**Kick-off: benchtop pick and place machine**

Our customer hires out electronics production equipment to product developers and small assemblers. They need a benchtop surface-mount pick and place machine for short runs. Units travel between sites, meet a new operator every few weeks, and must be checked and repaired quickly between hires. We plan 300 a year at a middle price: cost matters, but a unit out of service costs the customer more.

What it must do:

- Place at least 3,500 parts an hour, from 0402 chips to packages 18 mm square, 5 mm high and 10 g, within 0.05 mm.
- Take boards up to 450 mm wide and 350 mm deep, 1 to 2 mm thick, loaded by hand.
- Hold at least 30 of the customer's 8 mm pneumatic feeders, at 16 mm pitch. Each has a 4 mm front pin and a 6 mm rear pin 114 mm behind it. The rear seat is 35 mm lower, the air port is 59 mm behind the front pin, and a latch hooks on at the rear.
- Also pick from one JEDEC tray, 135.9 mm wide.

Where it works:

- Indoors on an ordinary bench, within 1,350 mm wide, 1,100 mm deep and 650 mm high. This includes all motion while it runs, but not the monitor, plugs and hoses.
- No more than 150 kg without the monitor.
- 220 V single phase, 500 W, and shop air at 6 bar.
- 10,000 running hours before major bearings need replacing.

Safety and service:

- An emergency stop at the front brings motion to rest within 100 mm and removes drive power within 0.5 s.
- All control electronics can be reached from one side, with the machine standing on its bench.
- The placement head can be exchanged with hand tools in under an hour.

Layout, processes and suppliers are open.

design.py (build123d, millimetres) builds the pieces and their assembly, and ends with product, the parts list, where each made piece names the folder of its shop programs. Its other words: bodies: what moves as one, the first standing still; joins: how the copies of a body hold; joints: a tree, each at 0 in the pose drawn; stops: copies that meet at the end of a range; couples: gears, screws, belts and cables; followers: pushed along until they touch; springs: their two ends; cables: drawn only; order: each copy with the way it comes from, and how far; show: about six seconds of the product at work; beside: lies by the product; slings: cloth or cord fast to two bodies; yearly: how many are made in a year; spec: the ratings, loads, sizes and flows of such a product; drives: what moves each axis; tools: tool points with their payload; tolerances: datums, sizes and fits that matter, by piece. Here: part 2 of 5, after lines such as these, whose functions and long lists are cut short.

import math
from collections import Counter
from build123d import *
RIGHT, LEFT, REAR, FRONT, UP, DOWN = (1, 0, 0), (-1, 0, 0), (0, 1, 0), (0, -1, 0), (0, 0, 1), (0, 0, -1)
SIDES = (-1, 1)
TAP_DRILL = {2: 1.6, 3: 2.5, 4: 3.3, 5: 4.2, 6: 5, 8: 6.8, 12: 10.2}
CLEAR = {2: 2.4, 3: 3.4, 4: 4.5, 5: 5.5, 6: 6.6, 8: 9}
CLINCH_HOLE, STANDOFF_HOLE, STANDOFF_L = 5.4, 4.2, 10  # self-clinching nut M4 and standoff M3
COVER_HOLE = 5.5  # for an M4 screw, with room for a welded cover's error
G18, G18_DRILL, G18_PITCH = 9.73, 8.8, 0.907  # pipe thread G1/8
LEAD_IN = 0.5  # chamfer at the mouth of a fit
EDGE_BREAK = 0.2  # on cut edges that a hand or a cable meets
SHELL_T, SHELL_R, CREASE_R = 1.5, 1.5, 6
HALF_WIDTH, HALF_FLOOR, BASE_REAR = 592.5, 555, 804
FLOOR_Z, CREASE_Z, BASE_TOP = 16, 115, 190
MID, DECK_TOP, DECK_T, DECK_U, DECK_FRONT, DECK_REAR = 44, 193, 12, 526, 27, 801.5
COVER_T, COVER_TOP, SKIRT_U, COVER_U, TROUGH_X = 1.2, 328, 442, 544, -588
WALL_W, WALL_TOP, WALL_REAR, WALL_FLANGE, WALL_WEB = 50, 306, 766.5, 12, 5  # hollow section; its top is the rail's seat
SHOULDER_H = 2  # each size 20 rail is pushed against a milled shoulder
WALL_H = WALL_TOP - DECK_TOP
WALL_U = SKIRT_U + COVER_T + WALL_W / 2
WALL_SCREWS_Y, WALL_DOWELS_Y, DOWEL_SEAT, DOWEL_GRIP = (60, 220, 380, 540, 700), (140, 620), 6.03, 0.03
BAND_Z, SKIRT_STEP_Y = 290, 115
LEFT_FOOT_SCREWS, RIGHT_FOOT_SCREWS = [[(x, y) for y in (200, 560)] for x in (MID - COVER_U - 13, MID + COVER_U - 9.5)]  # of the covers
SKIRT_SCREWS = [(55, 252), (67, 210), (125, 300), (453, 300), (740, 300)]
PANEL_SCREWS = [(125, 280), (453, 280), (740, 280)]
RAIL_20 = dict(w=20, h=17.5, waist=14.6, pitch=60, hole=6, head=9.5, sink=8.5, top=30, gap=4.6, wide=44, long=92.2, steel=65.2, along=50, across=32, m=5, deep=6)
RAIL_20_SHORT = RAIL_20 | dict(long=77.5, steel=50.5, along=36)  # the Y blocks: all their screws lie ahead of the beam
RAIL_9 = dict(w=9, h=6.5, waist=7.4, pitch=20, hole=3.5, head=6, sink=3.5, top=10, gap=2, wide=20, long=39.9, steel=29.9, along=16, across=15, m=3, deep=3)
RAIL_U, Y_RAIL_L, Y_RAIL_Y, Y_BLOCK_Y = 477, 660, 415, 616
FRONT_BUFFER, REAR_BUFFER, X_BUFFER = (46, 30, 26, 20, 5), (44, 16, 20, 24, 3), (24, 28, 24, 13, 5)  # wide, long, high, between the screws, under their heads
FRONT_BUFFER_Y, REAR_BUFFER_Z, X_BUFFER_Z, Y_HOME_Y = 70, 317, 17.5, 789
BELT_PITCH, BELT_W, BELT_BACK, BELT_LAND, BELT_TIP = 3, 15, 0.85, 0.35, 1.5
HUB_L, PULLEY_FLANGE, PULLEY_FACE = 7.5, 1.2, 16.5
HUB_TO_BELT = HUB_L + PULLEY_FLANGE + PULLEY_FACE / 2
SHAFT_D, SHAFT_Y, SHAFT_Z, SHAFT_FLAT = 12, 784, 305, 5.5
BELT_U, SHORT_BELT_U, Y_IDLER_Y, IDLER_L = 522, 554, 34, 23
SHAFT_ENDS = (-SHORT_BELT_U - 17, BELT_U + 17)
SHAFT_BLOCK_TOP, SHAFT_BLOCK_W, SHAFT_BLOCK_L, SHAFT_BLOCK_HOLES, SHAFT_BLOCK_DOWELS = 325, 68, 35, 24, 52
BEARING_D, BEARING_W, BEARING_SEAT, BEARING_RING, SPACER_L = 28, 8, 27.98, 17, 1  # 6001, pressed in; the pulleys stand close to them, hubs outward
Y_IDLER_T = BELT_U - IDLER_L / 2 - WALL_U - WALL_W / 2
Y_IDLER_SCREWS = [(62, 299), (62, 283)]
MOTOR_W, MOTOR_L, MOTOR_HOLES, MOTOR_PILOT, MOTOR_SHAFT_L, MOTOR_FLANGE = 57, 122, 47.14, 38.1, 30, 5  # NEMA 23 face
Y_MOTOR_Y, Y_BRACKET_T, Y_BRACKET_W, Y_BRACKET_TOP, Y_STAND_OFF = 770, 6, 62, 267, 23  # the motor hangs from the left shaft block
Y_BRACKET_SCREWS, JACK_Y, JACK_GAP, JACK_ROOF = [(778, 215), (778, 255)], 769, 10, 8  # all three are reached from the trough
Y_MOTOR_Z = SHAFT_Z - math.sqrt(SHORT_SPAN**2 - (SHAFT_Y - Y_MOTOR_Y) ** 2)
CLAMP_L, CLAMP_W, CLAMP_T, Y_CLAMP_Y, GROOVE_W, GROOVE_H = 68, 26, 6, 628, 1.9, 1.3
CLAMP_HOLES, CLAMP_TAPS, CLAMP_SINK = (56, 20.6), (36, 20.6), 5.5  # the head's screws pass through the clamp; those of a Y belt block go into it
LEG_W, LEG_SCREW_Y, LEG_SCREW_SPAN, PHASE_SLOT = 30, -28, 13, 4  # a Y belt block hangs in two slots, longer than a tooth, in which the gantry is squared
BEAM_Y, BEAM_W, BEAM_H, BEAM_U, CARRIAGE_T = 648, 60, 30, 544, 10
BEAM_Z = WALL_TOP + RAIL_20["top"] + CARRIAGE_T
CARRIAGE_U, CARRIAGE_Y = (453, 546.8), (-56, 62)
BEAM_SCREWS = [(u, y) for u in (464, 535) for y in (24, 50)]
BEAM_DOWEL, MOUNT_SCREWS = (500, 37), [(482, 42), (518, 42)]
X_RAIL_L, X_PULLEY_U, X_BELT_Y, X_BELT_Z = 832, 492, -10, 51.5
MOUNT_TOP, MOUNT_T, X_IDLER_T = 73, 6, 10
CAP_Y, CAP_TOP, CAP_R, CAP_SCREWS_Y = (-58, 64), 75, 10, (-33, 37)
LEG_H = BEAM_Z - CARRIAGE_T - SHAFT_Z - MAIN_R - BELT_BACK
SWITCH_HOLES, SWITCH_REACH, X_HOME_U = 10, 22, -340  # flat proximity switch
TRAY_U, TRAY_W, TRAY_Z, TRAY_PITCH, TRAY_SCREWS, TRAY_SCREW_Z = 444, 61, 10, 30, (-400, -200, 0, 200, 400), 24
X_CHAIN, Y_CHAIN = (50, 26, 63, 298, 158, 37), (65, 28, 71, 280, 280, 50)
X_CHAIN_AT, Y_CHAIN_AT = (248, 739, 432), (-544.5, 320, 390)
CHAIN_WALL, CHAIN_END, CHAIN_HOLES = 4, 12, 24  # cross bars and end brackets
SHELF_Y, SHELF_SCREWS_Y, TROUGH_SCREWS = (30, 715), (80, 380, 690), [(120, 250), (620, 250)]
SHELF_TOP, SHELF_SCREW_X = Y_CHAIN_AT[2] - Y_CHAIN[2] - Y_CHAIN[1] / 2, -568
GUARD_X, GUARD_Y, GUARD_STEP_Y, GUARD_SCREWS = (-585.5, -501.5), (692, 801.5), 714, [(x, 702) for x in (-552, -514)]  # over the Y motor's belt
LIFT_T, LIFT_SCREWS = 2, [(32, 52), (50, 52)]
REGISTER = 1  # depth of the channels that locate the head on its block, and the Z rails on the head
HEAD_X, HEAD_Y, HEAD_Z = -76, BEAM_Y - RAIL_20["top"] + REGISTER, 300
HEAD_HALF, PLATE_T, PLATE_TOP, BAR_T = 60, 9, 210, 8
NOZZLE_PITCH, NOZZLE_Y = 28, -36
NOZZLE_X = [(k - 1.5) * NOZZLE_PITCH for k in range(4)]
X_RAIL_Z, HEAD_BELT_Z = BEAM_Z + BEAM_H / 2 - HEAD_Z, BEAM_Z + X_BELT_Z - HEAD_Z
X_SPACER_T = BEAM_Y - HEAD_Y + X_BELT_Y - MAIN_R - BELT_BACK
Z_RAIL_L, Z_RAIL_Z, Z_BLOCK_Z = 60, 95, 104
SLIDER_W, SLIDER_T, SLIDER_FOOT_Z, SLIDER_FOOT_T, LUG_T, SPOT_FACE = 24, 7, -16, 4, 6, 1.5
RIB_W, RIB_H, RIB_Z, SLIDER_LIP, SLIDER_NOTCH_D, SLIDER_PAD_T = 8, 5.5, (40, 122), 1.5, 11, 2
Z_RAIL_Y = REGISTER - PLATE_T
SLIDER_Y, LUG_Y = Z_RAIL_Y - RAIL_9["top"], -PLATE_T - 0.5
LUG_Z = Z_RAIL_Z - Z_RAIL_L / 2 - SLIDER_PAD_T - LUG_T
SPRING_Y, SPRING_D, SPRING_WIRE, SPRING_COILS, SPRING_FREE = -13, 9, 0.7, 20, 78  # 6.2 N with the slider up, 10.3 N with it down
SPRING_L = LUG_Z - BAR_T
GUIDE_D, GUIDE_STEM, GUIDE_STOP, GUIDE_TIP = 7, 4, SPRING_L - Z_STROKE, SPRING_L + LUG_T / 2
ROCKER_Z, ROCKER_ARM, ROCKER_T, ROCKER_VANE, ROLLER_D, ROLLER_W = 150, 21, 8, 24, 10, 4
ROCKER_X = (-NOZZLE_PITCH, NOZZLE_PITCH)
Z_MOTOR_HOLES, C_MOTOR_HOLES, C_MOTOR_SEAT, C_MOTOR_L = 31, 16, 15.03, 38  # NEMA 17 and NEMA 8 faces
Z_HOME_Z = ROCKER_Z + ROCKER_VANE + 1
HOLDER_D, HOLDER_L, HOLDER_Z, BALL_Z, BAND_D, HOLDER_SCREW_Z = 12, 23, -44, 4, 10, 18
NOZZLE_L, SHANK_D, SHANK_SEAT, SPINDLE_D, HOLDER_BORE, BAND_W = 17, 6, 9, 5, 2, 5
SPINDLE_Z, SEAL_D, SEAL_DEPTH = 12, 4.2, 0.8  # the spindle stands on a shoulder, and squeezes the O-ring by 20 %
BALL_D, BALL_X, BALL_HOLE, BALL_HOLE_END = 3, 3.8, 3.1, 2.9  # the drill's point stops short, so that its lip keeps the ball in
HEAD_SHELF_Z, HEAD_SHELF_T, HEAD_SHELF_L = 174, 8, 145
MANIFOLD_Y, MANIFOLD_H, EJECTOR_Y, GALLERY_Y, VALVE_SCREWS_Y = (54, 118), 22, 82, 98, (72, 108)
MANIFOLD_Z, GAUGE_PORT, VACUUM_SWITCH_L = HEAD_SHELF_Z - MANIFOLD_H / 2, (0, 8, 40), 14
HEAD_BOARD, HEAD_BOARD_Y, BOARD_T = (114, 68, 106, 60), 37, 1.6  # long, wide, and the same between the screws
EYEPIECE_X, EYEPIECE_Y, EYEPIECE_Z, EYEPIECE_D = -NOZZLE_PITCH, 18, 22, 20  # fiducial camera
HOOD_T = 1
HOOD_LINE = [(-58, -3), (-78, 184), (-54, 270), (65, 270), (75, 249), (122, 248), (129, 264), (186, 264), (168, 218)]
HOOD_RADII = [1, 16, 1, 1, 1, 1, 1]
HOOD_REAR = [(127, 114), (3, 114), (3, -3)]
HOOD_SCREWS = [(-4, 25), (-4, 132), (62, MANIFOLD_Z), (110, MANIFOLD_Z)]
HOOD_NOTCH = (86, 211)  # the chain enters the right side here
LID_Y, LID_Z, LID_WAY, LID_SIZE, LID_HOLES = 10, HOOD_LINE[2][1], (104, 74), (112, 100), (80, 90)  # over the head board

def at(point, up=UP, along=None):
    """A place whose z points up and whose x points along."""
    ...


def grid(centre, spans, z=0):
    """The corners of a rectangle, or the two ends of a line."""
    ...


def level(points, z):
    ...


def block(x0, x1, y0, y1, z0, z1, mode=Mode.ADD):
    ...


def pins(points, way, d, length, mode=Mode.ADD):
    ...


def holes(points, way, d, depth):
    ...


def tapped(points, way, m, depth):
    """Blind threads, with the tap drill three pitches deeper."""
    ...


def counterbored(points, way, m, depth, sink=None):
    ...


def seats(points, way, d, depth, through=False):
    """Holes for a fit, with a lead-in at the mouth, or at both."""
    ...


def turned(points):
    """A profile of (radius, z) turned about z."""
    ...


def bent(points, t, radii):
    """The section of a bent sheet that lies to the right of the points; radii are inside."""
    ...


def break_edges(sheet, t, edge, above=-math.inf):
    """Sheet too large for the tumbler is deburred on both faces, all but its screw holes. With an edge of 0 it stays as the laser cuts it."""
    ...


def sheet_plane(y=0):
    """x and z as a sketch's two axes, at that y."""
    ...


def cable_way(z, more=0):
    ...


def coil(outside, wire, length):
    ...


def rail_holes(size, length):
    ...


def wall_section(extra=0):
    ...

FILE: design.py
def wall(side):
    seat, out = side * (RAIL_U - WALL_U), (side, 0, 0)
    with BuildPart() as beam:
        extrude(sheet_plane(DECK_FRONT) * wall_section(), amount=WALL_REAR - DECK_FRONT, dir=REAR)
        with BuildSketch(Plane.XY.offset(WALL_H)), Locations((seat + side / 2, Y_RAIL_Y)):  # the rail's seat; its inner flank is the datum
            RectangleRounded(RAIL_20["w"] + 1, Y_RAIL_L + 14, 6.5)
        extrude(amount=SHOULDER_H, mode=Mode.SUBTRACT)
        holes([(seat, Y_RAIL_Y + y, WALL_H) for y in rail_holes(RAIL_20, Y_RAIL_L)], DOWN, 5, WALL_FLANGE + 2)
        holes(grid((seat - side * 3, FRONT_BUFFER_Y), (FRONT_BUFFER[3], 0), WALL_H + SHOULDER_H), DOWN, 4, WALL_FLANGE + SHOULDER_H + 2)
        holes([(0, y, 0) for y in WALL_SCREWS_Y], UP, 6, WALL_FLANGE + 2)
        seats([(0, WALL_DOWELS_Y[0], 0)], UP, DOWEL_SEAT, WALL_FLANGE + 2)
        with BuildSketch(), Locations((0, WALL_DOWELS_Y[1])):  # the rear dowel only sets the wall's direction
            SlotCenterToCenter(4, DOWEL_SEAT, rotation=90)
        extrude(amount=WALL_FLANGE + 2, mode=Mode.SUBTRACT)
        for points, face, m in ((SKIRT_SCREWS + PANEL_SCREWS, -1, 4), (Y_IDLER_SCREWS, 1, 5)):
            for y, z in points:
                start, way = [(face * side * WALL_W / 2, y, z - DECK_TOP)], Vector(out) * -face
                if z > WALL_TOP - WALL_FLANGE:
                    tapped(start, way, m, 9)
                else:
                    holes(start, way, m, WALL_WEB + 2)
    return beam.part


def make_left_wall():
    return wall(-1)


def make_right_wall():
    return wall(1)


def cover(line):
    with BuildPart() as sheet:
        extrude(bent(line, COVER_T, COVER_T), amount=COVER_TOP - BASE_TOP, dir=UP)
    return sheet.part


def footed_cover(line, face, screws, edge):  # a foot is bent to the left from its long wall, and screwed to the base
    front, rear, toe = screws[0][1] - 30, screws[-1][1] + 30, screws[0][0] - MID - 7
    with BuildPart() as sheet:
        add(cover(line))
        block(face - COVER_T, face, front - 2, rear + 2, 0, 4, Mode.SUBTRACT)
        extrude(sheet_plane(front) * bent([(face, 4), (face, 0), (toe, 0)], COVER_T, COVER_T), amount=rear - front, dir=REAR)
        holes([(x - MID, y, 0) for x, y in screws], UP, COVER_HOLE, COVER_T)
        break_edges(sheet, COVER_T, edge)
    return sheet.part


def make_right_cover(edge=EDGE_BREAK):
    return footed_cover([(SKIRT_U, BASE_REAR), (COVER_U, BASE_REAR), (COVER_U, 0), (SKIRT_U, 0)], COVER_U, RIGHT_FOOT_SCREWS, edge)


def make_left_cover(edge=EDGE_BREAK):
    return footed_cover([(-SKIRT_U, 0), (-COVER_U, 0), (-COVER_U, SHAFT_Y - 24)], COVER_T - COVER_U, LEFT_FOOT_SCREWS, edge)


def make_trough_cover(edge=EDGE_BREAK):
    outer = TROUGH_X - MID
    with BuildPart() as sheet:
        add(cover([(-COVER_U - 0.3, 0), (outer, 0), (outer, BASE_REAR), (-SKIRT_U, BASE_REAR)]))
        holes([(outer, y, z - BASE_TOP) for y, z in TROUGH_SCREWS], RIGHT, CLEAR[4], COVER_T)
        break_edges(sheet, COVER_T, edge)
    return sheet.part


def make_skirt(edge=EDGE_BREAK):
    front, rear, foot = COVER_T, BASE_REAR - COVER_T, DECK_TOP + 0.3
    with BuildPart() as skirt:
        with BuildSketch(Plane.YZ):
            Polygon((front, foot), (SKIRT_STEP_Y, foot), (SKIRT_STEP_Y, BAND_Z), (rear, BAND_Z), (rear, COVER_TOP), (front, COVER_TOP), align=None)
            with Locations((SHAFT_Y, BAND_Z)):
                SlotCenterToCenter(2 * (SHAFT_Z - BAND_Z), SHAFT_D + 6, rotation=90, mode=Mode.SUBTRACT)
            with Locations(*SKIRT_SCREWS):
                Circle(COVER_HOLE / 2, mode=Mode.SUBTRACT)
        extrude(amount=COVER_T / 2, both=True)
        break_edges(skirt, COVER_T, edge)
    return skirt.part


def make_wall_panel(edge=EDGE_BREAK):
    front, rear, foot, top = SKIRT_STEP_Y + 0.5, DECK_REAR, DECK_TOP + 0.3, BAND_Z - 0.5
    with BuildPart() as panel:
        with BuildSketch(Plane.YZ):
            Polygon((front, foot), (200, foot), (225, foot + 32), (690, foot + 32), (715, foot), (rear, foot), (rear, top), (front, top), align=None)
            with Locations(*PANEL_SCREWS):
                Circle(CLEAR[4] / 2, mode=Mode.SUBTRACT)
        extrude(amount=COVER_T / 2, both=True)
        break_edges(panel, COVER_T, edge)
    return panel.part


def make_chain_shelf(edge=EDGE_BREAK):
    web, high = TROUGH_X + COVER_T, SHELF_TOP - BASE_TOP
    line = [(web + 26, 0), (web, 0), (web, high), (MID - COVER_U - 1, high)]
    with BuildPart() as shelf:
        extrude(sheet_plane(SHELF_Y[0]) * bent(line, SHELL_T, SHELL_R), amount=SHELF_Y[1] - SHELF_Y[0], dir=REAR)
        holes([(SHELF_SCREW_X, y, 0) for y in SHELF_SCREWS_Y], UP, CLEAR[4], SHELL_T)
        holes([(SHELF_SCREW_X, y, high) for y in SHELF_SCREWS_Y], DOWN, 12, SHELL_T)  # a driver's way
        holes([(web, y, z - BASE_TOP) for y, z in TROUGH_SCREWS], RIGHT, CLINCH_HOLE, SHELL_T)
        holes(level(Y_CHAIN_ENDS + GUARD_SCREWS, high), DOWN, CLINCH_HOLE, SHELL_T)
        extrude(cable_way(high), amount=-SHELL_T, mode=Mode.SUBTRACT)
        break_edges(shelf, SHELL_T, edge)
    return shelf.part


def make_belt_guard():
    top = COVER_TOP - SHELF_TOP
    line = [(GUARD_Y[0], COVER_T), (GUARD_STEP_Y, COVER_T), (GUARD_STEP_Y, top), (GUARD_Y[1], top)]
    with BuildPart() as guard:
        extrude(Plane.YZ.offset(GUARD_X[0]) * bent(line, COVER_T, COVER_T), amount=GUARD_X[1] - GUARD_X[0], dir=RIGHT)
        holes(level(GUARD_SCREWS, 0), UP, CLEAR[4], COVER_T)
    return guard.part


def make_shaft_block():
    half, axis, top = SHAFT_BLOCK_W / 2, SHAFT_Z - DECK_TOP, SHAFT_BLOCK_TOP - DECK_TOP
    with BuildPart() as stand:
        block(-half, half, -SHAFT_BLOCK_L / 2, SHAFT_BLOCK_L / 2, 0, top)
        holes([(half, 0, axis)], LEFT, SHAFT_D + 2, SHAFT_BLOCK_W)
        for s in SIDES:  # a bearing 6001 in each face: the pair takes the moment of the overhung belts, with 520 N on the outer one
            holes([(s * half, 0, axis)], (-s, 0, 0), BEARING_D - 4, BEARING_W + 1)
            seats([(s * half, 0, axis)], (-s, 0, 0), BEARING_SEAT, BEARING_W)
        tapped(grid((0, 0), (SHAFT_BLOCK_HOLES, 0)), UP, 6, 15)
        seats(grid((0, 0), (SHAFT_BLOCK_DOWELS, 0)), UP, DOWEL_SEAT, 12)
        tapped(grid((0, Y_HOME_Y - SHAFT_Y), (SWITCH_HOLES, 0), top), DOWN, 3, 7)
        tapped(grid((0, -SHAFT_BLOCK_L / 2), (REAR_BUFFER[3], 0), REAR_BUFFER_Z - DECK_TOP), REAR, 4, 9)
        tapped([(-half, y - SHAFT_Y, z - DECK_TOP) for y, z in Y_BRACKET_SCREWS], RIGHT, 5, 13)
    return stand.part


SHAFT_HUBS = [s * (u + HUB_TO_BELT - HUB_L / 2) for s, u in ((-1, SHORT_BELT_U), (-1, BELT_U), (1, BELT_U))]


def make_cross_shaft():
    with BuildPart() as shaft:
        pins([(SHAFT_ENDS[0], 0, 0)], RIGHT, SHAFT_D, SHAFT_ENDS[1] - SHAFT_ENDS[0])
        chamfer(shaft.edges().filter_by(GeomType.CIRCLE), LEAD_IN)
        for x in SHAFT_HUBS:  # a flat under each pulley's set screw
            block(x - 3, x + 3, -SHAFT_D, SHAFT_D, SHAFT_FLAT, SHAFT_D, Mode.SUBTRACT)
    return shaft.part


def make_y_idler_plate():
    with BuildPart() as plate:
        with BuildSketch() as outline:
            Polygon((-12, -31), (48, -31), (48, 2), (16, 2), (7, 11), (-12, 11), align=None)  # its tail passes under the front buffer
            fillet(outline.vertices(), 7)
            Circle(3, mode=Mode.SUBTRACT)
            with Locations(*[(y - Y_IDLER_Y, z - SHAFT_Z) for y, z in Y_IDLER_SCREWS]):  # the belt is tightened in these slots
                SlotCenterToCenter(8, CLEAR[5] + 0.1, mode=Mode.SUBTRACT)
        extrude(amount=Y_IDLER_T)
    return plate.part


def make_y_motor_bracket():
    top = Y_BRACKET_TOP - Y_MOTOR_Z
    with BuildPart() as bracket:
        with BuildSketch(Plane.YZ):
            with Locations((0, (top - Y_BRACKET_W / 2) / 2)):
                RectangleRounded(Y_BRACKET_W, top + Y_BRACKET_W / 2, 3)
            Circle(MOTOR_PILOT / 2 + 0.15, mode=Mode.SUBTRACT)  # NEMA 23 face
            with GridLocations(MOTOR_HOLES, MOTOR_HOLES, 2, 2):
                Circle(2.5, mode=Mode.SUBTRACT)
            with Locations(*[(y - Y_MOTOR_Y, z - Y_MOTOR_Z - 2) for y, z in Y_BRACKET_SCREWS]):  # lifted by 6, it lets the belt over the flanges
                SlotCenterToCenter(8, 6, rotation=90, mode=Mode.SUBTRACT)
        extrude(amount=-Y_BRACKET_T)
    return bracket.part


def make_y_tension_block():  # it sets the bracket off the shaft block; a jack screw in its roof presses the bracket down and tightens the belt
    low, roof, rear = Y_BRACKET_SCREWS[0][1] - 12, Y_BRACKET_TOP + JACK_GAP, SHAFT_Y + 10
    with BuildPart() as tensioner:
        block(0, Y_STAND_OFF, JACK_Y - 7, rear, low, roof + JACK_ROOF)
        block(-Y_BRACKET_T - 2, 0, JACK_Y - 7, rear, roof, roof + JACK_ROOF)
        holes([(0, y, z) for y, z in Y_BRACKET_SCREWS], RIGHT, CLEAR[5], Y_STAND_OFF)
        holes([(-Y_BRACKET_T / 2, JACK_Y, roof)], UP, 4, JACK_ROOF)
    return tensioner.part


# ---------------------------------------------------------------- gantry
Y_CHAIN_ENDS = grid((Y_CHAIN_AT[0], Y_CHAIN_AT[1] + Y_CHAIN[3] - CHAIN_END), (CHAIN_HOLES, 0))
X_CHAIN_FIXED = grid((X_CHAIN_AT[0] - X_CHAIN[4] + CHAIN_END, X_CHAIN_AT[1]), (0, CHAIN_HOLES))
X_CHAIN_MOVING = grid((X_CHAIN_AT[0] - X_CHAIN[3] + CHAIN_END, X_CHAIN_AT[1]), (0, CHAIN_HOLES))
X_BUFFER_U = X_RAIL_L / 2 + X_BUFFER[1] / 2
X_HOME_SCREWS = grid((X_HOME_U, SWITCH_REACH - 3), (SWITCH_HOLES, 0), BEAM_H)


def carriage_holes(side):
    """The screws into the rail's block, and those into the belt block."""
    size = RAIL_20_SHORT
    return grid((side * RAIL_U, Y_BLOCK_Y - BEAM_Y), (size["across"], size["along"])), grid((side * BELT_U, Y_CLAMP_Y + LEG_SCREW_Y - BEAM_Y), (LEG_SCREW_SPAN, 0))


def carriage_plate(side):
    to_block, to_leg = carriage_holes(side)
    with BuildPart() as plate:
        block(side * CARRIAGE_U[0], side * CARRIAGE_U[1], *CARRIAGE_Y, -CARRIAGE_T, 0)
        counterbored(to_block, DOWN, 5, CARRIAGE_T)
        with BuildSketch(), Locations(*to_leg):
            SlotCenterToCenter(PHASE_SLOT, CLEAR[5] + 0.1, rotation=90)
        extrude(amount=-CARRIAGE_T, mode=Mode.SUBTRACT)
        holes([(side * u, y, 0) for u, y in BEAM_SCREWS], DOWN, 6, CARRIAGE_T)
        seats([(side * BEAM_DOWEL[0], BEAM_DOWEL[1], 0)], DOWN, 5 - DOWEL_GRIP, CARRIAGE_T)
        tapped([(side * CARRIAGE_U[1], y, -CARRIAGE_T / 2) for y in CAP_SCREWS_Y], (-side, 0, 0), 4, 8)
    return plate.part


def make_left_carriage():
    return carriage_plate(-1)


def make_right_carriage():
    return carriage_plate(1)


def make_y_belt_block():  # with its clamp it holds the belt's ends by itself, and slides out from under the gantry
    with BuildPart() as leg:
        block(-CLAMP_L / 2, CLAMP_L / 2, -LEG_W / 2, LEG_W / 2, 0, LEG_H)
        counterbored(grid((0, 0), CLAMP_TAPS, LEG_H), DOWN, 3, LEG_H, CLAMP_SINK)
        tapped(grid((LEG_SCREW_Y, 0), (0, LEG_SCREW_SPAN), LEG_H), DOWN, 5, 11.5)
    return leg.part


def make_x_belt_block():
    with BuildPart() as spacer:
        block(-CLAMP_L / 2, CLAMP_L / 2, -CLAMP_W / 2, CLAMP_W / 2, 0, X_SPACER_T)
        holes(grid((0, 0), CLAMP_HOLES), UP, CLEAR[3], X_SPACER_T)
    return spacer.part


def make_belt_clamp():  # grooves for HTD 3M teeth
    with BuildPart() as clamp:
        block(-CLAMP_L / 2, CLAMP_L / 2, -CLAMP_W / 2, CLAMP_W / 2, -CLAMP_T, 0)
        with GridLocations(BELT_PITCH, 1, 22, 1):
            Box(GROOVE_W, CLAMP_W, 2 * GROOVE_H, mode=Mode.SUBTRACT)
        holes(grid((0, 0), CLAMP_TAPS), DOWN, 3, CLAMP_T)
        holes(grid((0, 0), CLAMP_HOLES), DOWN, CLEAR[3], CLAMP_T)
    return clamp.part


def make_beam():
    with BuildPart() as beam:
        block(-BEAM_U, BEAM_U, 0, BEAM_W, 0, BEAM_H)
        block(-BEAM_U, BEAM_U, -SHOULDER_H, 0, 0, (BEAM_H - RAIL_20["w"]) / 2)  # the X rail lies on this shoulder
        counterbored([(s * u, y, BEAM_H) for s in SIDES for u, y in BEAM_SCREWS], DOWN, 6, BEAM_H, 8)
        seats([(s * BEAM_DOWEL[0], BEAM_DOWEL[1], 0) for s in SIDES], UP, 5.03, BEAM_H)
        tapped([(s * u, y, BEAM_H) for s in SIDES for u, y in MOUNT_SCREWS], DOWN, 5, 14)
        tapped(X_HOME_SCREWS, DOWN, 3, 7)
        tapped([(x, 0, BEAM_H / 2) for x in rail_holes(RAIL_20, X_RAIL_L)], REAR, 5, 13)
        tapped([(s * X_BUFFER_U, 0, X_BUFFER_Z + t * X_BUFFER[3] / 2) for s in SIDES for t in SIDES], REAR, 4, 9)
        tapped([(x, BEAM_W, TRAY_SCREW_Z) for x in TRAY_SCREWS], FRONT, 4, 9)
    return beam.part


def make_x_motor_mount():
    axis = (-X_PULLEY_U, X_BELT_Y)
    with BuildPart() as mount:
        block(-CARRIAGE_U[1], -CARRIAGE_U[0] - 3, 24, BEAM_W, BEAM_H, MOUNT_TOP)
        block(-CARRIAGE_U[1], -CARRIAGE_U[0] - 3, X_BELT_Y - 32, BEAM_W, MOUNT_TOP - MOUNT_T, MOUNT_TOP)
        seats([(*axis, MOUNT_TOP)], DOWN, MOTOR_PILOT + 0.1, MOUNT_T)  # NEMA 23 pilot
        holes(grid(axis, (MOTOR_HOLES, MOTOR_HOLES), MOUNT_TOP), DOWN, 5, MOUNT_T)
        counterbored([(-u, y, MOUNT_TOP) for u, y in MOUNT_SCREWS], DOWN, 5, MOUNT_TOP - BEAM_H)
        tapped([(-CARRIAGE_U[1], y, z) for y, z in LIFT_SCREWS], RIGHT, 4, 9)
    return mount.part


def make_x_idler_plate():
    with BuildPart() as plate:
        with BuildSketch():
            with Locations((8, 27)):
                RectangleRounded(62, 82, 4)
            Circle(3, mode=Mode.SUBTRACT)
            with Locations(*[(u - X_PULLEY_U, y - X_BELT_Y) for u, y in MOUNT_SCREWS]):  # the belt is tightened in these slots
                SlotCenterToCenter(8, CLEAR[5] + 0.1, mode=Mode.SUBTRACT)
        extrude(amount=X_IDLER_T)
    return plate.part


CAP_LINE = [(CAP_Y[0], -CARRIAGE_T), (CAP_Y[0], CAP_TOP), (CAP_Y[1], CAP_TOP), (CAP_Y[1], -CARRIAGE_T)]


def make_idler_cap():
    with BuildPart() as cap:
        extrude(Plane.YZ * bent(CAP_LINE, COVER_T, [CAP_R, COVER_T]), amount=CARRIAGE_U[1] - CARRIAGE_U[0], dir=RIGHT)
    return cap.part


def make_motor_cap():
    with BuildPart() as cap:
        add(make_idler_cap())
        with BuildSketch(Plane.XY.offset(CAP_TOP)), Locations((CARRIAGE_U[1] - X_PULLEY_U, X_BELT_Y)):
            RectangleRounded(MOTOR_W + 2, MOTOR_W + 2, 2)
        extrude(amount=-COVER_T, mode=Mode.SUBTRACT)
    return cap.part


def cap_side():
    with BuildSketch() as side:
        Polygon(*CAP_LINE[::-1], align=None)
        fillet(side.vertices().sort_by_distance(CAP_LINE[1])[0], CAP_R + COVER_T)
        fillet(side.vertices().sort_by_distance(CAP_LINE[2])[0], 2 * COVER_T)
    return side.sketch


def make_idler_cap_side():
    with BuildPart() as side:
        extrude(Plane.YZ * cap_side(), amount=COVER_T, dir=RIGHT)
        holes([(0, y, -CARRIAGE_T / 2) for y in CAP_SCREWS_Y], RIGHT, CLEAR[4], COVER_T)
    return side.part


def make_motor_cap_side():
    with BuildPart() as side:
        add(make_idler_cap_side())
        holes([(0, y, z) for y, z in LIFT_SCREWS], RIGHT, CLEAR[4], COVER_T)
    return side.part


def make_cap_inner_side():
    with BuildPart() as side:
        extrude(Plane.YZ * cap_side(), amount=COVER_T, dir=RIGHT)
        block(0, COVER_T, X_BELT_Y - 16, X_BELT_Y + 16, -20, X_BELT_Z + 11, Mode.SUBTRACT)  # the belt's way
        block(0, COVER_T, X_BELT_Y, 100, -20, BEAM_H + 2, Mode.SUBTRACT)
    return side.part


def make_chain_tray(edge=EDGE_BREAK):
    line = [(BEAM_W + TRAY_W, TRAY_Z + 10), (BEAM_W + TRAY_W, TRAY_Z - COVER_T), (BEAM_W, TRAY_Z - COVER_T), (BEAM_W, BEAM_H)]
    middle, ends = BEAM_W + TRAY_W / 2, [(x - MID, y - BEAM_Y, TRAY_Z) for x, y, _ in X_CHAIN_FIXED]
    with BuildPart() as tray:
        extrude(Plane.YZ * bent(line, COVER_T, COVER_T), amount=TRAY_U, both=True)
        with BuildSketch(Plane.XY.offset(TRAY_Z)):
            for rows, shift, size in (([0], 0, (9.5, 13)), ([-16.5, 16.5], 0.5, (6, 7.5))):
                places = [(k + shift) * TRAY_PITCH for k in range(-14, 15 - math.ceil(shift))]
                with Locations(*[(x, middle + y) for x in places for y in rows if abs(x - ends[0][0]) > 20]):
                    Ellipse(*size)
        extrude(amount=-COVER_T, mode=Mode.SUBTRACT)
        holes(ends, DOWN, CLINCH_HOLE, COVER_T)
        holes([(x, BEAM_W, TRAY_SCREW_Z) for x in TRAY_SCREWS], REAR, CLEAR[4], COVER_T)
        break_edges(tray, COVER_T, edge)
    return tray.part


def make_chain_bracket():
    face, top = -CARRIAGE_U[1] - COVER_T, Y_CHAIN_AT[2] + Y_CHAIN[2] - Y_CHAIN[1] / 2 - BEAM_Z
    line = [(Y_CHAIN_AT[0] - Y_CHAIN[0] / 2 - MID, top), (face, top), (face, LIFT_SCREWS[0][1] - 12)]
    with BuildPart() as bracket:
        extrude(sheet_plane(BEAM_W) * bent(line, LIFT_T, LIFT_T), amount=135, dir=FRONT)
        holes([(face, y, z) for y, z in LIFT_SCREWS], LEFT, CLEAR[4], LIFT_T)
        holes([(x - MID, y - BEAM_Y, top) for x, y, _ in Y_CHAIN_ENDS], DOWN, CLINCH_HOLE, LIFT_T)
    return bracket.part


# ---------------------------------------------------------------- head
def facing(points, y):
    """Points given as x and z, on the plane at y."""
    return [(p[0], y, p[1]) for p in points]


X_BLOCK_SCREWS = grid((0, X_RAIL_Z), (RAIL_20["along"], RAIL_20["across"]))
X_CLAMP_SCREWS = grid((0, HEAD_BELT_Z), CLAMP_HOLES)
Z_RAIL_SCREWS = [(x, Z_RAIL_Z + z) for x in NOZZLE_X for z in rail_holes(RAIL_9, Z_RAIL_L)]
Z_MOTOR_SCREWS = [p for x in ROCKER_X for p in grid((x, ROCKER_Z), (Z_MOTOR_HOLES, Z_MOTOR_HOLES))]
Z_HOME_SCREWS = [p for x in ROCKER_X for p in grid((x, Z_HOME_Z + SWITCH_REACH), (SWITCH_HOLES, 0))]
SHELF_FIXINGS = [(x, HEAD_SHELF_Z + HEAD_SHELF_T / 2) for x in NOZZLE_X]
EYEPIECE_SCREWS = [(x, EYEPIECE_Z) for x in (EYEPIECE_X - 14, EYEPIECE_X + 14)]
BAR_FIXINGS = [(x, -PLATE_T / 2, 0) for x in ROCKER_X]
GUIDE_FIXINGS = [(x, SPRING_Y, 0) for x in NOZZLE_X]
MANIFOLD_SCREWS = [(x, EJECTOR_Y) for x in ROCKER_X]
HEAD_BOARD_POSTS = grid((0, HEAD_BOARD_Y), HEAD_BOARD[2:])
LID_SCREWS = grid((0, LID_Y), LID_HOLES)
VALVE_SCREWS = [(x, y) for x in NOZZLE_X for y in VALVE_SCREWS_Y]
CAMERA_WAYS, CAMERA_WAY_W = (36, 194), 7  # open notches in the left edge, in which the camera's lead is laid with its plug on


def camera_ways():
    with BuildSketch(sheet_plane()) as ways, Locations(*[(-HEAD_HALF, z) for z in CAMERA_WAYS]):
        SlotCenterToCenter(4, CAMERA_WAY_W)
    return ways.sketch


def make_head_plate():
    rail, seat, ways = RAIL_9["w"] / 2, RAIL_20["wide"] / 2, camera_ways()
    with BuildPart() as plate:
        block(-HEAD_HALF, HEAD_HALF, -PLATE_T, 0, BAR_T, PLATE_TOP)
        block(-HEAD_HALF, HEAD_HALF, -REGISTER, 0, X_RAIL_Z - seat - 0.5, X_RAIL_Z + seat, Mode.SUBTRACT)  # its upper flank rests on the X block
        for x, s in zip(NOZZLE_X, 2 * SIDES):  # each Z rail lies against the flank toward its rocker
            block(x - s * rail, x + s * (rail + 1), -PLATE_T, Z_RAIL_Y, BAR_T, PLATE_TOP, Mode.SUBTRACT)
        counterbored(facing(X_BLOCK_SCREWS, -PLATE_T), REAR, 5, PLATE_T, 5)
        counterbored(facing(Z_MOTOR_SCREWS + EYEPIECE_SCREWS, Z_RAIL_Y), REAR, 3, PLATE_T)
        for points, d in ((SHELF_FIXINGS, CLEAR[4]), (X_CLAMP_SCREWS + Z_RAIL_SCREWS + Z_HOME_SCREWS, 3)):
            holes(facing(points, -PLATE_T), REAR, d, PLATE_T)
        extrude(ways, amount=PLATE_T, dir=FRONT, mode=Mode.SUBTRACT)
        seats([(x, 0, ROCKER_Z) for x in ROCKER_X], FRONT, 22.1, PLATE_T)  # NEMA 17 pilots
        tapped(level(BAR_FIXINGS, BAR_T), UP, 4, 9.5)
        for s in SIDES:
            tapped([(s * HEAD_HALF, y, z) for y, z in HOOD_SCREWS[:2]], (-s, 0, 0), 4, 6.5)
    return plate.part


def make_spring_bar():
    with BuildPart() as bar:
        block(-HEAD_HALF + 8, HEAD_HALF - 8, SLIDER_Y + 0.5, 0, 0, BAR_T)
        holes(BAR_FIXINGS + GUIDE_FIXINGS, UP, CLEAR[4], BAR_T)
    return bar.part


def make_spring_guide():  # its shoulder is the slider's lower stop
    body, stem = GUIDE_D / 2, GUIDE_STEM / 2
    with BuildPart() as guide:
        turned([(0, 0), (body, 0), (body, GUIDE_STOP), (stem, GUIDE_STOP), (stem, GUIDE_TIP - 0.4), (stem - 0.4, GUIDE_TIP), (0, GUIDE_TIP)])
        tapped([(0, 0, 0)], UP, 4, 7.5)
    return guide.part


def make_return_spring():
    return coil(SPRING_D, SPRING_WIRE, SPRING_L)


def slider_notches():  # the finished head's four screws pass here
    with BuildSketch(sheet_plane(SLIDER_Y)) as notches, Locations((0, X_RAIL_Z)), GridLocations(SLIDER_W, RAIL_20["across"], 2, 2):
        Circle(SLIDER_NOTCH_D / 2)
    return notches.sketch

def make_slider():  # ribbed: the nozzle's tip gives 0.006 mm a newton
    half, face, foot, fork, notches = SLIDER_W / 2, SLIDER_Y - SLIDER_T, SLIDER_FOOT_Z, GUIDE_STEM / 2 + 0.5, slider_notches()
    with BuildPart() as slider:
        block(-half, half, face, SLIDER_Y, foot - SLIDER_FOOT_T, ROCKER_Z - ROLLER_D / 2)
        block(-RIB_W / 2, RIB_W / 2, face - RIB_H, face, *RIB_Z)
        block(-half, half, NOZZLE_Y - half, face, foot - SLIDER_FOOT_T, foot)
        block(RAIL_9["wide"] / 2, half, SLIDER_Y, SLIDER_Y + SLIDER_LIP, Z_BLOCK_Z - 15, Z_BLOCK_Z + 15)  # this lip lies against the rail's block
        block(-half, half, SLIDER_Y, LUG_Y, LUG_Z, LUG_Z + LUG_T)
        block(-fork, fork, SPRING_Y - fork, 0, LUG_Z, LUG_Z + LUG_T, Mode.SUBTRACT)
        extrude(notches, amount=SLIDER_T, dir=FRONT, mode=Mode.SUBTRACT)
        counterbored(facing(grid((0, Z_BLOCK_Z), (RAIL_9["across"], RAIL_9["along"])), face), REAR, 3, SLIDER_T, SPOT_FACE)
        holes([(0, NOZZLE_Y, foot)], DOWN, C_MOTOR_SEAT, SLIDER_FOOT_T)
        holes(grid((0, NOZZLE_Y), (C_MOTOR_HOLES, C_MOTOR_HOLES), foot), DOWN, CLEAR[2], SLIDER_FOOT_T)
    return slider.part


def make_slider_pad():  # on the lug; it meets the rail's end, and cushions the upper stop
    with BuildPart() as pad:
        with BuildSketch():
            with Locations((0, (SLIDER_Y + LUG_Y) / 2)):
                Rectangle(SLIDER_W - 6, LUG_Y - SLIDER_Y)
            with Locations((0, LUG_Y)):
                SlotCenterToCenter(2 * (LUG_Y - SPRING_Y), GUIDE_STEM + 0.6, rotation=90, mode=Mode.SUBTRACT)
        extrude(amount=SLIDER_PAD_T)
    return pad.part


def make_rocker():
    with BuildPart() as rocker:
        with BuildSketch() as outline:
            SlotCenterToCenter(2 * ROCKER_ARM, 9)
            with Locations((0, (ROCKER_VANE - 11) / 2)):  # the hub, and the vane that the home switch sees
                RectangleRounded(12, ROCKER_VANE + 11, 2)
            fillet([v for v in outline.vertices() if abs(abs(v.X) - 6) + abs(abs(v.Y) - 4.5) < 0.1], 3.5)
        extrude(amount=-ROCKER_T)
        seats([(0, 0, 0)], DOWN, 5, ROCKER_T, through=True)
        holes(grid((0, 0), (2 * ROCKER_ARM, 0)), DOWN, 3, ROCKER_T)
        holes([(0, 0, -ROCKER_T / 2)], FRONT, 3, 11)
    return rocker.part


def make_nozzle_holder():  # takes a plug-in nozzle with a 6 mm shank
    r, groove, low, high = HOLDER_D / 2, BAND_D / 2, BALL_Z - BAND_W / 2, BALL_Z + BAND_W / 2
    with BuildPart() as holder:
        turned([(0, 0), (r - 0.3, 0), (r, 0.3), (r, low), (groove, low), (groove, high), (r, high), (r, HOLDER_L - 0.3), (r - 0.3, HOLDER_L), (0, HOLDER_L)])
        seats([(0, 0, 0)], UP, SHANK_D, SHANK_SEAT)
        holes([(0, 0, 0)], UP, HOLDER_BORE, HOLDER_L)
        seats([(0, 0, HOLDER_L)], DOWN, SPINDLE_D, HOLDER_L - SPINDLE_Z)
        holes([(0, 0, SPINDLE_Z)], DOWN, SEAL_D, SEAL_DEPTH)
        for s in SIDES:
            holes([(s * BALL_HOLE_END, 0, BALL_Z)], (s, 0, 0), BALL_HOLE, r)
            with Locations(at((s * BALL_HOLE_END, 0, BALL_Z), (-s, 0, 0))):
                Cone(BALL_HOLE / 2, 0, 0.3 * BALL_HOLE, align=(Align.CENTER, Align.CENTER, Align.MIN), mode=Mode.SUBTRACT)
        holes([(0, -r, HOLDER_SCREW_Z)], REAR, 3, r)
    return holder.part


def make_head_shelf():
    top = HEAD_SHELF_Z + HEAD_SHELF_T
    with BuildPart() as shelf:
        block(-HEAD_HALF + 1, HEAD_HALF - 1, 0, HEAD_SHELF_L, HEAD_SHELF_Z, top)
        tapped(facing(SHELF_FIXINGS, 0), REAR, 4, 9.5)
        counterbored(level(MANIFOLD_SCREWS, top), DOWN, 4, HEAD_SHELF_T)
        holes([(x, EJECTOR_Y, top) for x in NOZZLE_X], DOWN, 14, HEAD_SHELF_T)
        holes(level(HEAD_BOARD_POSTS, top), DOWN, 3, HEAD_SHELF_T)
        holes([(x - HEAD_X, y - HEAD_Y, top) for x, y, _ in X_CHAIN_MOVING], DOWN, 4, HEAD_SHELF_T)
        with BuildSketch(Plane.XY.offset(top)):  # lightening, and the leads' way down
            with Locations((0, 38)):
                RectangleRounded(84, 40, 8)
            with Locations((-18, 130)):
                RectangleRounded(64, 18, 8)
        extrude(amount=-HEAD_SHELF_T, mode=Mode.SUBTRACT)
    return shelf.part


def make_manifold():
    low, top = HEAD_SHELF_Z - MANIFOLD_H, HEAD_SHELF_Z
    with BuildPart() as manifold:
        block(-HEAD_HALF, HEAD_HALF, *MANIFOLD_Y, low, top)
        holes([(-HEAD_HALF, GALLERY_Y, MANIFOLD_Z)], RIGHT, G18_DRILL, 2 * HEAD_HALF)
        holes([(x, GALLERY_Y, low) for x in NOZZLE_X], UP, 2.5, MANIFOLD_H / 2)  # gallery to valve
        holes([(x, EJECTOR_Y, top) for x in NOZZLE_X], DOWN, TAP_DRILL[5], MANIFOLD_H)  # valve to ejector
        holes([(x, EJECTOR_Y, top) for x in NOZZLE_X], DOWN, 5, 7)
        tapped(level(MANIFOLD_SCREWS, top), DOWN, 4, 10)
        tapped(level(VALVE_SCREWS, low), UP, 2, 5)
        for s in SIDES:
            holes([(s * HEAD_HALF, GALLERY_Y, MANIFOLD_Z)], (-s, 0, 0), G18, 9)
            tapped([(s * HEAD_HALF, y, z) for y, z in HOOD_SCREWS[2:]], (-s, 0, 0), 4, 6.5)
    return manifold.part


def make_camera_clamp():
    with BuildPart() as clamp:
        block(-18, 18, 0, 33, -9, 9)
        seats([(0, EYEPIECE_Y, -9)], UP, EYEPIECE_D + 0.05, 18, through=True)
        tapped([(x - EYEPIECE_X, 0, 0) for x, _ in EYEPIECE_SCREWS], REAR, 3, 7)
        holes([(-18, EYEPIECE_Y, 0)], RIGHT, 4, 18)
    return clamp.part


def make_head_cover_band(edge=EDGE_BREAK):
    with BuildPart() as band:
        extrude(Plane.YZ * bent(HOOD_LINE, HOOD_T, HOOD_RADII), amount=HEAD_HALF, both=True)
        with BuildSketch(Plane.XY.offset(LID_Z)), Locations((0, LID_Y)):  # the way to the head board
            RectangleRounded(*LID_WAY, 6)
        extrude(amount=-HOOD_T, mode=Mode.SUBTRACT)
        holes(level(LID_SCREWS, LID_Z), DOWN, CLINCH_HOLE, HOOD_T)
        break_edges(band, HOOD_T, edge)
    return band.part


def make_head_cover_lid():
    with BuildPart() as lid:
        with BuildSketch():
            RectangleRounded(*LID_SIZE, 4)
        extrude(amount=HOOD_T)
        holes(grid((0, 0), LID_HOLES), UP, CLEAR[4], HOOD_T)
    return lid.part


def head_cover_side(screws):
    with BuildPart() as side:
        with BuildSketch(Plane.YZ) as outline:
            Polygon(*(HOOD_LINE + HOOD_REAR)[::-1], align=None)
            fillet(outline.vertices().sort_by_distance(HOOD_LINE[2])[0], HOOD_RADII[1] + HOOD_T)
            fillet([outline.vertices().sort_by_distance(p)[0] for p in (HOOD_LINE[3], HOOD_LINE[6], HOOD_LINE[7])], 2 * HOOD_T)
            for row in range(-2, 3):  # five rows of five vents, set in a chevron
                with Locations((15 - 7.5 * abs(row), 225 + 10 * row)), GridLocations(17, 1, 5, 1):
                    SlotOverall(13.5, 3, mode=Mode.SUBTRACT)
            with Locations(*screws):
                Circle(CLEAR[4] / 2, mode=Mode.SUBTRACT)
        extrude(amount=HOOD_T)
    return side.part


def make_head_cover_left(edge=EDGE_BREAK):
    with BuildPart() as side:
        add(head_cover_side(HOOD_SCREWS))
        break_edges(side, HOOD_T, edge)
    return side.part


def make_head_cover_right(edge=EDGE_BREAK):
    with BuildPart() as side:
        add(head_cover_side(HOOD_SCREWS[:3]))
        block(0, HOOD_T, HOOD_NOTCH[0], 200, 0, HOOD_NOTCH[1], Mode.SUBTRACT)
        break_edges(side, HOOD_T, edge)
    return side.part


# ---------------------------------------------------------------- catalogue units, as their data sheets give them
EMERGENCY_STOP_D = 22  # threaded body in the hole
EMERGENCY_STOP_COLLAR = 29.5  # collar diameter
EMERGENCY_STOP_COLLAR_H = 11  # collar height
EMERGENCY_STOP_HEAD = 40  # mushroom head diameter
EMERGENCY_STOP_HEAD_H = 19  # head height
EMERGENCY_STOP_RISE = 39  # head's top above the panel, without a key
EMERGENCY_STOP_TRAVEL = 5  # travel to the latch
EMERGENCY_STOP_KEY_D = 0  # lock barrel in the head, 0 for twist release
EMERGENCY_STOP_PANEL = 2  # panel thickness that it is drawn for
EMERGENCY_STOP_MAX_PANEL = 5  # thickest panel
EMERGENCY_STOP_NUT = 29  # fixing ring diameter
EMERGENCY_STOP_NUT_H = 6  # fixing ring height
EMERGENCY_STOP_DEEP = 47  # depth behind the panel's front, without solder tabs
EMERGENCY_STOP_BLOCK_W = 10  # width of one contact block
EMERGENCY_STOP_BLOCK_L = 38  # length of the contact blocks
EMERGENCY_STOP_BLOCKS = 2  # contact blocks side by side
EMERGENCY_STOP_SCREW = 5.5  # head of a terminal screw, turned from behind (0: solder tabs)
EMERGENCY_STOP_TERM_W = 0  # solder tab's width (0: screw terminals)
EMERGENCY_STOP_TERM_T = 0  # solder tab's thickness
EMERGENCY_STOP_TERM_L = 0  # solder tab's length


def make_emergency_stop_body():
    with BuildPart() as body:
        Cylinder(EMERGENCY_STOP_COLLAR / 2, EMERGENCY_STOP_COLLAR_H, align=(Align.CENTER, Align.CENTER, Align.MIN))
        fillet(body.edges().group_by(Axis.Z)[-1], 1.2)
        Cylinder(EMERGENCY_STOP_D / 2, EMERGENCY_STOP_MAX_PANEL + EMERGENCY_STOP_NUT_H + 2, rotation=(180, 0, 0), align=(Align.CENTER, Align.CENTER, Align.MIN))
        with Locations((0, 0, EMERGENCY_STOP_COLLAR_H)):
            Cylinder(0.41 * EMERGENCY_STOP_D + 0.15, 2 * EMERGENCY_STOP_TRAVEL + 2, mode=Mode.SUBTRACT)  # the head's stem slides here
    return body.part


def make_emergency_stop_head():
    with BuildPart() as head:
        with Locations((0, 0, EMERGENCY_STOP_RISE - EMERGENCY_STOP_HEAD_H / 2)):
            Cylinder(EMERGENCY_STOP_HEAD / 2, EMERGENCY_STOP_HEAD_H)
        fillet(head.edges().group_by(Axis.Z)[-1], 0.5 * EMERGENCY_STOP_HEAD_H)
        fillet(head.edges().group_by(Axis.Z)[0], 1.5)
        with Locations((0, 0, EMERGENCY_STOP_COLLAR_H - 0.8)):
            Cylinder(0.41 * EMERGENCY_STOP_D, EMERGENCY_STOP_RISE - EMERGENCY_STOP_COLLAR_H - 2, align=(Align.CENTER, Align.CENTER, Align.MIN))
        if EMERGENCY_STOP_KEY_D:
            with Locations((0, 0, EMERGENCY_STOP_RISE - 1)):
                Cylinder(EMERGENCY_STOP_KEY_D / 2, 5, align=(Align.CENTER, Align.CENTER, Align.MIN))
            with Locations((0, 0, EMERGENCY_STOP_RISE + 4)):
                Box(2, 0.55 * EMERGENCY_STOP_KEY_D, 6, mode=Mode.SUBTRACT)  # keyway
        else:
            with BuildSketch(Plane.XY.offset(EMERGENCY_STOP_RISE)):  # arrows that show the way to turn
                for a in (0, 120, 240):
                    SlotArc(CenterArc((0, 0), 0.19 * EMERGENCY_STOP_HEAD, a, 60), 0.035 * EMERGENCY_STOP_HEAD)
                    with Locations(Location((0.19 * EMERGENCY_STOP_HEAD * math.cos(math.radians(a)), 0.19 * EMERGENCY_STOP_HEAD * math.sin(math.radians(a)), 0), (0, 0, a + 30))):
                        RegularPolygon(0.07 * EMERGENCY_STOP_HEAD, 3)
            extrude(amount=-0.7, mode=Mode.SUBTRACT)
    return head.part


def make_emergency_stop_nut():
    with BuildPart() as nut:
        with Locations((0, 0, -EMERGENCY_STOP_PANEL - EMERGENCY_STOP_NUT_H / 2)):
            Cylinder(EMERGENCY_STOP_NUT / 2, EMERGENCY_STOP_NUT_H)
            with PolarLocations(EMERGENCY_STOP_NUT / 2, 12):
                Cylinder(0.05 * EMERGENCY_STOP_NUT, EMERGENCY_STOP_NUT_H, mode=Mode.SUBTRACT)
            Cylinder(EMERGENCY_STOP_D / 2, EMERGENCY_STOP_NUT_H, mode=Mode.SUBTRACT)
    return nut.part


def make_emergency_stop_contacts():
    top = -EMERGENCY_STOP_MAX_PANEL - EMERGENCY_STOP_NUT_H - 2
    with BuildPart() as contacts:
        with Locations((0, 0, top - 3)):
            Box(EMERGENCY_STOP_COLLAR, EMERGENCY_STOP_COLLAR, 6)  # coupling on the body's end
        fillet(contacts.edges().filter_by(Axis.Z), 2)
        with Locations((0, 0, (top - 6 - EMERGENCY_STOP_DEEP) / 2)):
            with GridLocations(EMERGENCY_STOP_BLOCK_W, 0, EMERGENCY_STOP_BLOCKS, 1):
                Box(EMERGENCY_STOP_BLOCK_W - 0.3, EMERGENCY_STOP_BLOCK_L, EMERGENCY_STOP_DEEP + top - 6)
        if EMERGENCY_STOP_SCREW:
            with GridLocations(EMERGENCY_STOP_BLOCK_W, EMERGENCY_STOP_BLOCK_L, EMERGENCY_STOP_BLOCKS, 2):
                with Locations((0, 0, 8 - EMERGENCY_STOP_DEEP)):
                    Box(4.5, 12, 4.5, mode=Mode.SUBTRACT)  # the wire goes in at the block's end
            with GridLocations(EMERGENCY_STOP_BLOCK_W, EMERGENCY_STOP_BLOCK_L - 10, EMERGENCY_STOP_BLOCKS, 2):
                with Locations((0, 0, -EMERGENCY_STOP_DEEP)):
                    Cylinder(EMERGENCY_STOP_SCREW / 2 + 0.5, 6, mode=Mode.SUBTRACT)
                with Locations((0, 0, 2.2 - EMERGENCY_STOP_DEEP)):
                    Cylinder(EMERGENCY_STOP_SCREW / 2, 2.4)  # terminal screw, sunk
                with Locations((0, 0, 1 - EMERGENCY_STOP_DEEP)):
                    Box(EMERGENCY_STOP_SCREW, 1, 1.6, mode=Mode.SUBTRACT)
        else:
            with Locations((0, 0, -EMERGENCY_STOP_DEEP - EMERGENCY_STOP_TERM_L / 2)):
                with GridLocations(EMERGENCY_STOP_BLOCK_W, EMERGENCY_STOP_BLOCK_L - 1.6 * EMERGENCY_STOP_TERM_W, EMERGENCY_STOP_BLOCKS, 2):
                    Box(EMERGENCY_STOP_TERM_W, EMERGENCY_STOP_TERM_T, EMERGENCY_STOP_TERM_L)
    return contacts.part


PANEL_PUSH_BUTTON_BARREL = 22  # barrel thread, major diameter
PANEL_PUSH_BUTTON_HEAD = 25  # head diameter
PANEL_PUSH_BUTTON_HEAD_H = 2.2  # head height
PANEL_PUSH_BUTTON_BUTTON = 17  # button diameter
PANEL_PUSH_BUTTON_RAISE = 0.3  # how far the button stands above the head
PANEL_PUSH_BUTTON_TRAVEL = 3  # button travel
PANEL_PUSH_BUTTON_THREAD_L = 16  # threaded length behind the panel's front
PANEL_PUSH_BUTTON_DEPTH = 30  # depth behind the panel's front, without the tabs
PANEL_PUSH_BUTTON_TABS = [[-5.5, 0], [0, 0], [5.5, 0]]  # tabs' places, x and y
PANEL_PUSH_BUTTON_TAB_L = 7  # tab length
PANEL_PUSH_BUTTON_NUT = 25  # nut across flats
PANEL_PUSH_BUTTON_PANEL = 2  # panel thickness for which the nut is drawn
PANEL_PUSH_BUTTON_RING = []  # diameter of the light ring, on lit sizes


def make_panel_push_button_body():
    with BuildPart() as body:
        with Locations((0, 0, PANEL_PUSH_BUTTON_HEAD_H / 2)):
            Cylinder(PANEL_PUSH_BUTTON_HEAD / 2, PANEL_PUSH_BUTTON_HEAD_H)
        chamfer(body.edges().sort_by(Axis.Z)[-1], 0.8)
        with Locations((0, 0, -PANEL_PUSH_BUTTON_THREAD_L / 2)):
            Cylinder(PANEL_PUSH_BUTTON_BARREL / 2, PANEL_PUSH_BUTTON_THREAD_L)
        with Locations((0, 0, -PANEL_PUSH_BUTTON_DEPTH / 2)):
            Cylinder(PANEL_PUSH_BUTTON_BARREL / 2 - 1, PANEL_PUSH_BUTTON_DEPTH)  # plastic switch block
        with Locations(*[(x, y, -PANEL_PUSH_BUTTON_DEPTH - PANEL_PUSH_BUTTON_TAB_L / 2) for x, y in PANEL_PUSH_BUTTON_TABS]):
            Box(0.5, 2.2 if PANEL_PUSH_BUTTON_BARREL < 14 else 2.8, PANEL_PUSH_BUTTON_TAB_L)
        with Locations(*[Location((x, y, -PANEL_PUSH_BUTTON_DEPTH - PANEL_PUSH_BUTTON_TAB_L + 2), (0, 90, 0)) for x, y in PANEL_PUSH_BUTTON_TABS]):
            Cylinder(0.6, 1, mode=Mode.SUBTRACT)
        for ring in PANEL_PUSH_BUTTON_RING:  # light ring round the button
            with Locations((0, 0, PANEL_PUSH_BUTTON_HEAD_H)):
                Cylinder(ring / 2, 0.5, mode=Mode.SUBTRACT)
        with Locations((0, 0, PANEL_PUSH_BUTTON_HEAD_H - 2.6 - PANEL_PUSH_BUTTON_TRAVEL)):
            Cylinder(PANEL_PUSH_BUTTON_BUTTON / 2 + 0.1, 9, align=(Align.CENTER, Align.CENTER, Align.MIN), mode=Mode.SUBTRACT)
    return body.part


def make_panel_push_button_button():
    with BuildPart() as button:
        with Locations((0, 0, PANEL_PUSH_BUTTON_HEAD_H - 2.5)):
            Cylinder(PANEL_PUSH_BUTTON_BUTTON / 2, 2.5 + PANEL_PUSH_BUTTON_RAISE, align=(Align.CENTER, Align.CENTER, Align.MIN))
        fillet(button.edges().sort_by(Axis.Z)[-1], 0.25)
    return button.part


def make_panel_push_button_nut():
    with BuildPart() as nut:
        with BuildSketch(Plane.XY.offset(-PANEL_PUSH_BUTTON_PANEL)):
            RegularPolygon(PANEL_PUSH_BUTTON_NUT / 2, 6, major_radius=False)
            Circle(PANEL_PUSH_BUTTON_BARREL / 2 + 0.04, mode=Mode.SUBTRACT)
        extrude(amount=-3)
    return nut.part


IEC_INLET_SWITCH_W = 50  # overall width
IEC_INLET_SWITCH_H = 51.5  # overall height
IEC_INLET_SWITCH_CORE = 31  # width of the flange without its screw lugs
IEC_INLET_SWITCH_T = 3  # flange thickness
IEC_INLET_SWITCH_CUT_W = 27.5  # cut-out width
IEC_INLET_SWITCH_CUT_H = 47.5  # cut-out height
IEC_INLET_SWITCH_CUT_R = 2  # largest corner radius of the cut-out
IEC_INLET_SWITCH_SCREWS = [-20, 20]  # screws from the middle, along x; none if it snaps in
IEC_INLET_SWITCH_SCREW = 3.4  # screw hole, countersunk for M3
IEC_INLET_SWITCH_CLIPS = []  # sides with a snap, -1 and 1; none if it is screwed
IEC_INLET_SWITCH_PANEL = 5  # panel thickness (snap-in: exact, screwed: the most)
IEC_INLET_SWITCH_INLET_Y = -13.5  # middle of the inlet from the middle of the cut-out
IEC_INLET_SWITCH_FUSE_Y = [0.3]  # middle of the fuse drawer; none without a fuse
IEC_INLET_SWITCH_SWITCH_Y = 14  # middle of the switch
IEC_INLET_SWITCH_TILT = 9  # the rocker's tilt to either side
IEC_INLET_SWITCH_BEHIND = 24  # depth of the body behind the panel's outside
IEC_INLET_SWITCH_TAB = 4.8  # tab width, 0.8 thick
IEC_INLET_SWITCH_TAB_L = 8  # tab length


def make_iec_inlet_switch_inlet():
    floor = IEC_INLET_SWITCH_T - 16.5  # the pins stand on it
    with BuildPart() as inlet:
        with BuildSketch():
            RectangleRounded(IEC_INLET_SWITCH_CORE, IEC_INLET_SWITCH_H, 2)
            for x in IEC_INLET_SWITCH_SCREWS:
                with Locations((x, 0)):
                    Circle(IEC_INLET_SWITCH_W / 2 - abs(x))
            make_hull()
        extrude(amount=IEC_INLET_SWITCH_T)
        with BuildSketch():
            RectangleRounded(IEC_INLET_SWITCH_CUT_W - 0.4, IEC_INLET_SWITCH_CUT_H - 0.4, IEC_INLET_SWITCH_CUT_R + 0.3)
        extrude(amount=-IEC_INLET_SWITCH_BEHIND)
        with BuildSketch(Plane.XY.offset(IEC_INLET_SWITCH_T)):
            with Locations((0, IEC_INLET_SWITCH_INLET_Y)):
                Polygon((-12.3, -8.3), (12.3, -8.3), (12.3, 3.3), (7.3, 8.3), (-7.3, 8.3), (-12.3, 3.3), align=None)
        extrude(amount=-16.5, mode=Mode.SUBTRACT)
        with Locations((-7, IEC_INLET_SWITCH_INLET_Y - 2, floor - 0.5), (7, IEC_INLET_SWITCH_INLET_Y - 2, floor - 0.5), (0, IEC_INLET_SWITCH_INLET_Y + 2, floor - 0.5)):
            Box(2, 4, 15.5, align=(Align.CENTER, Align.CENTER, Align.MIN))
        with Locations((-7, IEC_INLET_SWITCH_INLET_Y - 2, -IEC_INLET_SWITCH_BEHIND), (7, IEC_INLET_SWITCH_INLET_Y - 2, -IEC_INLET_SWITCH_BEHIND), (0, IEC_INLET_SWITCH_INLET_Y + 2, -IEC_INLET_SWITCH_BEHIND), *[(x, IEC_INLET_SWITCH_SWITCH_Y + y, -IEC_INLET_SWITCH_BEHIND) for x in (-4, 4) for y in (-3.5, 3.5)]):
            Box(0.8, IEC_INLET_SWITCH_TAB, 2 * IEC_INLET_SWITCH_TAB_L)
        with Locations((0, IEC_INLET_SWITCH_SWITCH_Y, IEC_INLET_SWITCH_T)):
            Box(19.2, 13, 18, mode=Mode.SUBTRACT)  # the rocker's well
        for x in IEC_INLET_SWITCH_SCREWS:
            with Locations((x, 0, IEC_INLET_SWITCH_T)):
                CounterSinkHole(IEC_INLET_SWITCH_SCREW / 2, 3.2)
        for side in IEC_INLET_SWITCH_CLIPS:  # snaps that spring out behind the panel
            with BuildSketch(Plane.XZ):
                Polygon((side * (IEC_INLET_SWITCH_CUT_W / 2 - 0.5), -IEC_INLET_SWITCH_PANEL - 0.1), (side * (IEC_INLET_SWITCH_CUT_W / 2 + 1), -IEC_INLET_SWITCH_PANEL - 0.1), (side * (IEC_INLET_SWITCH_CUT_W / 2 - 0.5), -IEC_INLET_SWITCH_PANEL - 7), align=None)
            extrude(amount=4, both=True)
        for y in IEC_INLET_SWITCH_FUSE_Y:
            with BuildSketch(Plane.XY.offset(IEC_INLET_SWITCH_T)):
                with Locations((0, y)):
                    Rectangle(24, 8)
                    Rectangle(23, 7, mode=Mode.SUBTRACT)
                with Locations((0, y - 3)):
                    Rectangle(7, 2)  # notch to pull the drawer out
            extrude(amount=-1.5, mode=Mode.SUBTRACT)
    return inlet.part


def make_iec_inlet_switch_rocker():
    with BuildPart() as rocker:
        with BuildSketch(Plane.XZ):
            Polygon((-8.8, 3.2), (0, 1.8), (8.8, 3.2), (8.2, -3), (-8.2, -3), align=None)
        extrude(amount=6.3, both=True)
    return rocker.part.moved(Location((0, IEC_INLET_SWITCH_SWITCH_Y, IEC_INLET_SWITCH_T - 1), (0, -IEC_INLET_SWITCH_TILT, 0)))


STEPPER_NEMA_S = 42.3  # side of the square flange
STEPPER_NEMA_L = 40  # body length behind the flange's face
STEPPER_NEMA_P = 31  # pitch of the four screw holes
STEPPER_NEMA_HOLE = 3  # screw hole: thread's diameter (NEMA 8 to 17, tapped) or through hole (23, 34)
STEPPER_NEMA_DEEP = 4.5  # depth of the screw hole
STEPPER_NEMA_PILOT = 22  # centring boss's diameter
STEPPER_NEMA_PH = 2  # centring boss's height
STEPPER_NEMA_D = 5  # shaft diameter
STEPPER_NEMA_SL = 24  # shaft's length from the flange's face
STEPPER_NEMA_FLAT = 4.5  # from the flat, or the keyway's floor, to the shaft's far side; equal to D if round
STEPPER_NEMA_CUT = 5  # width of the flat or keyway
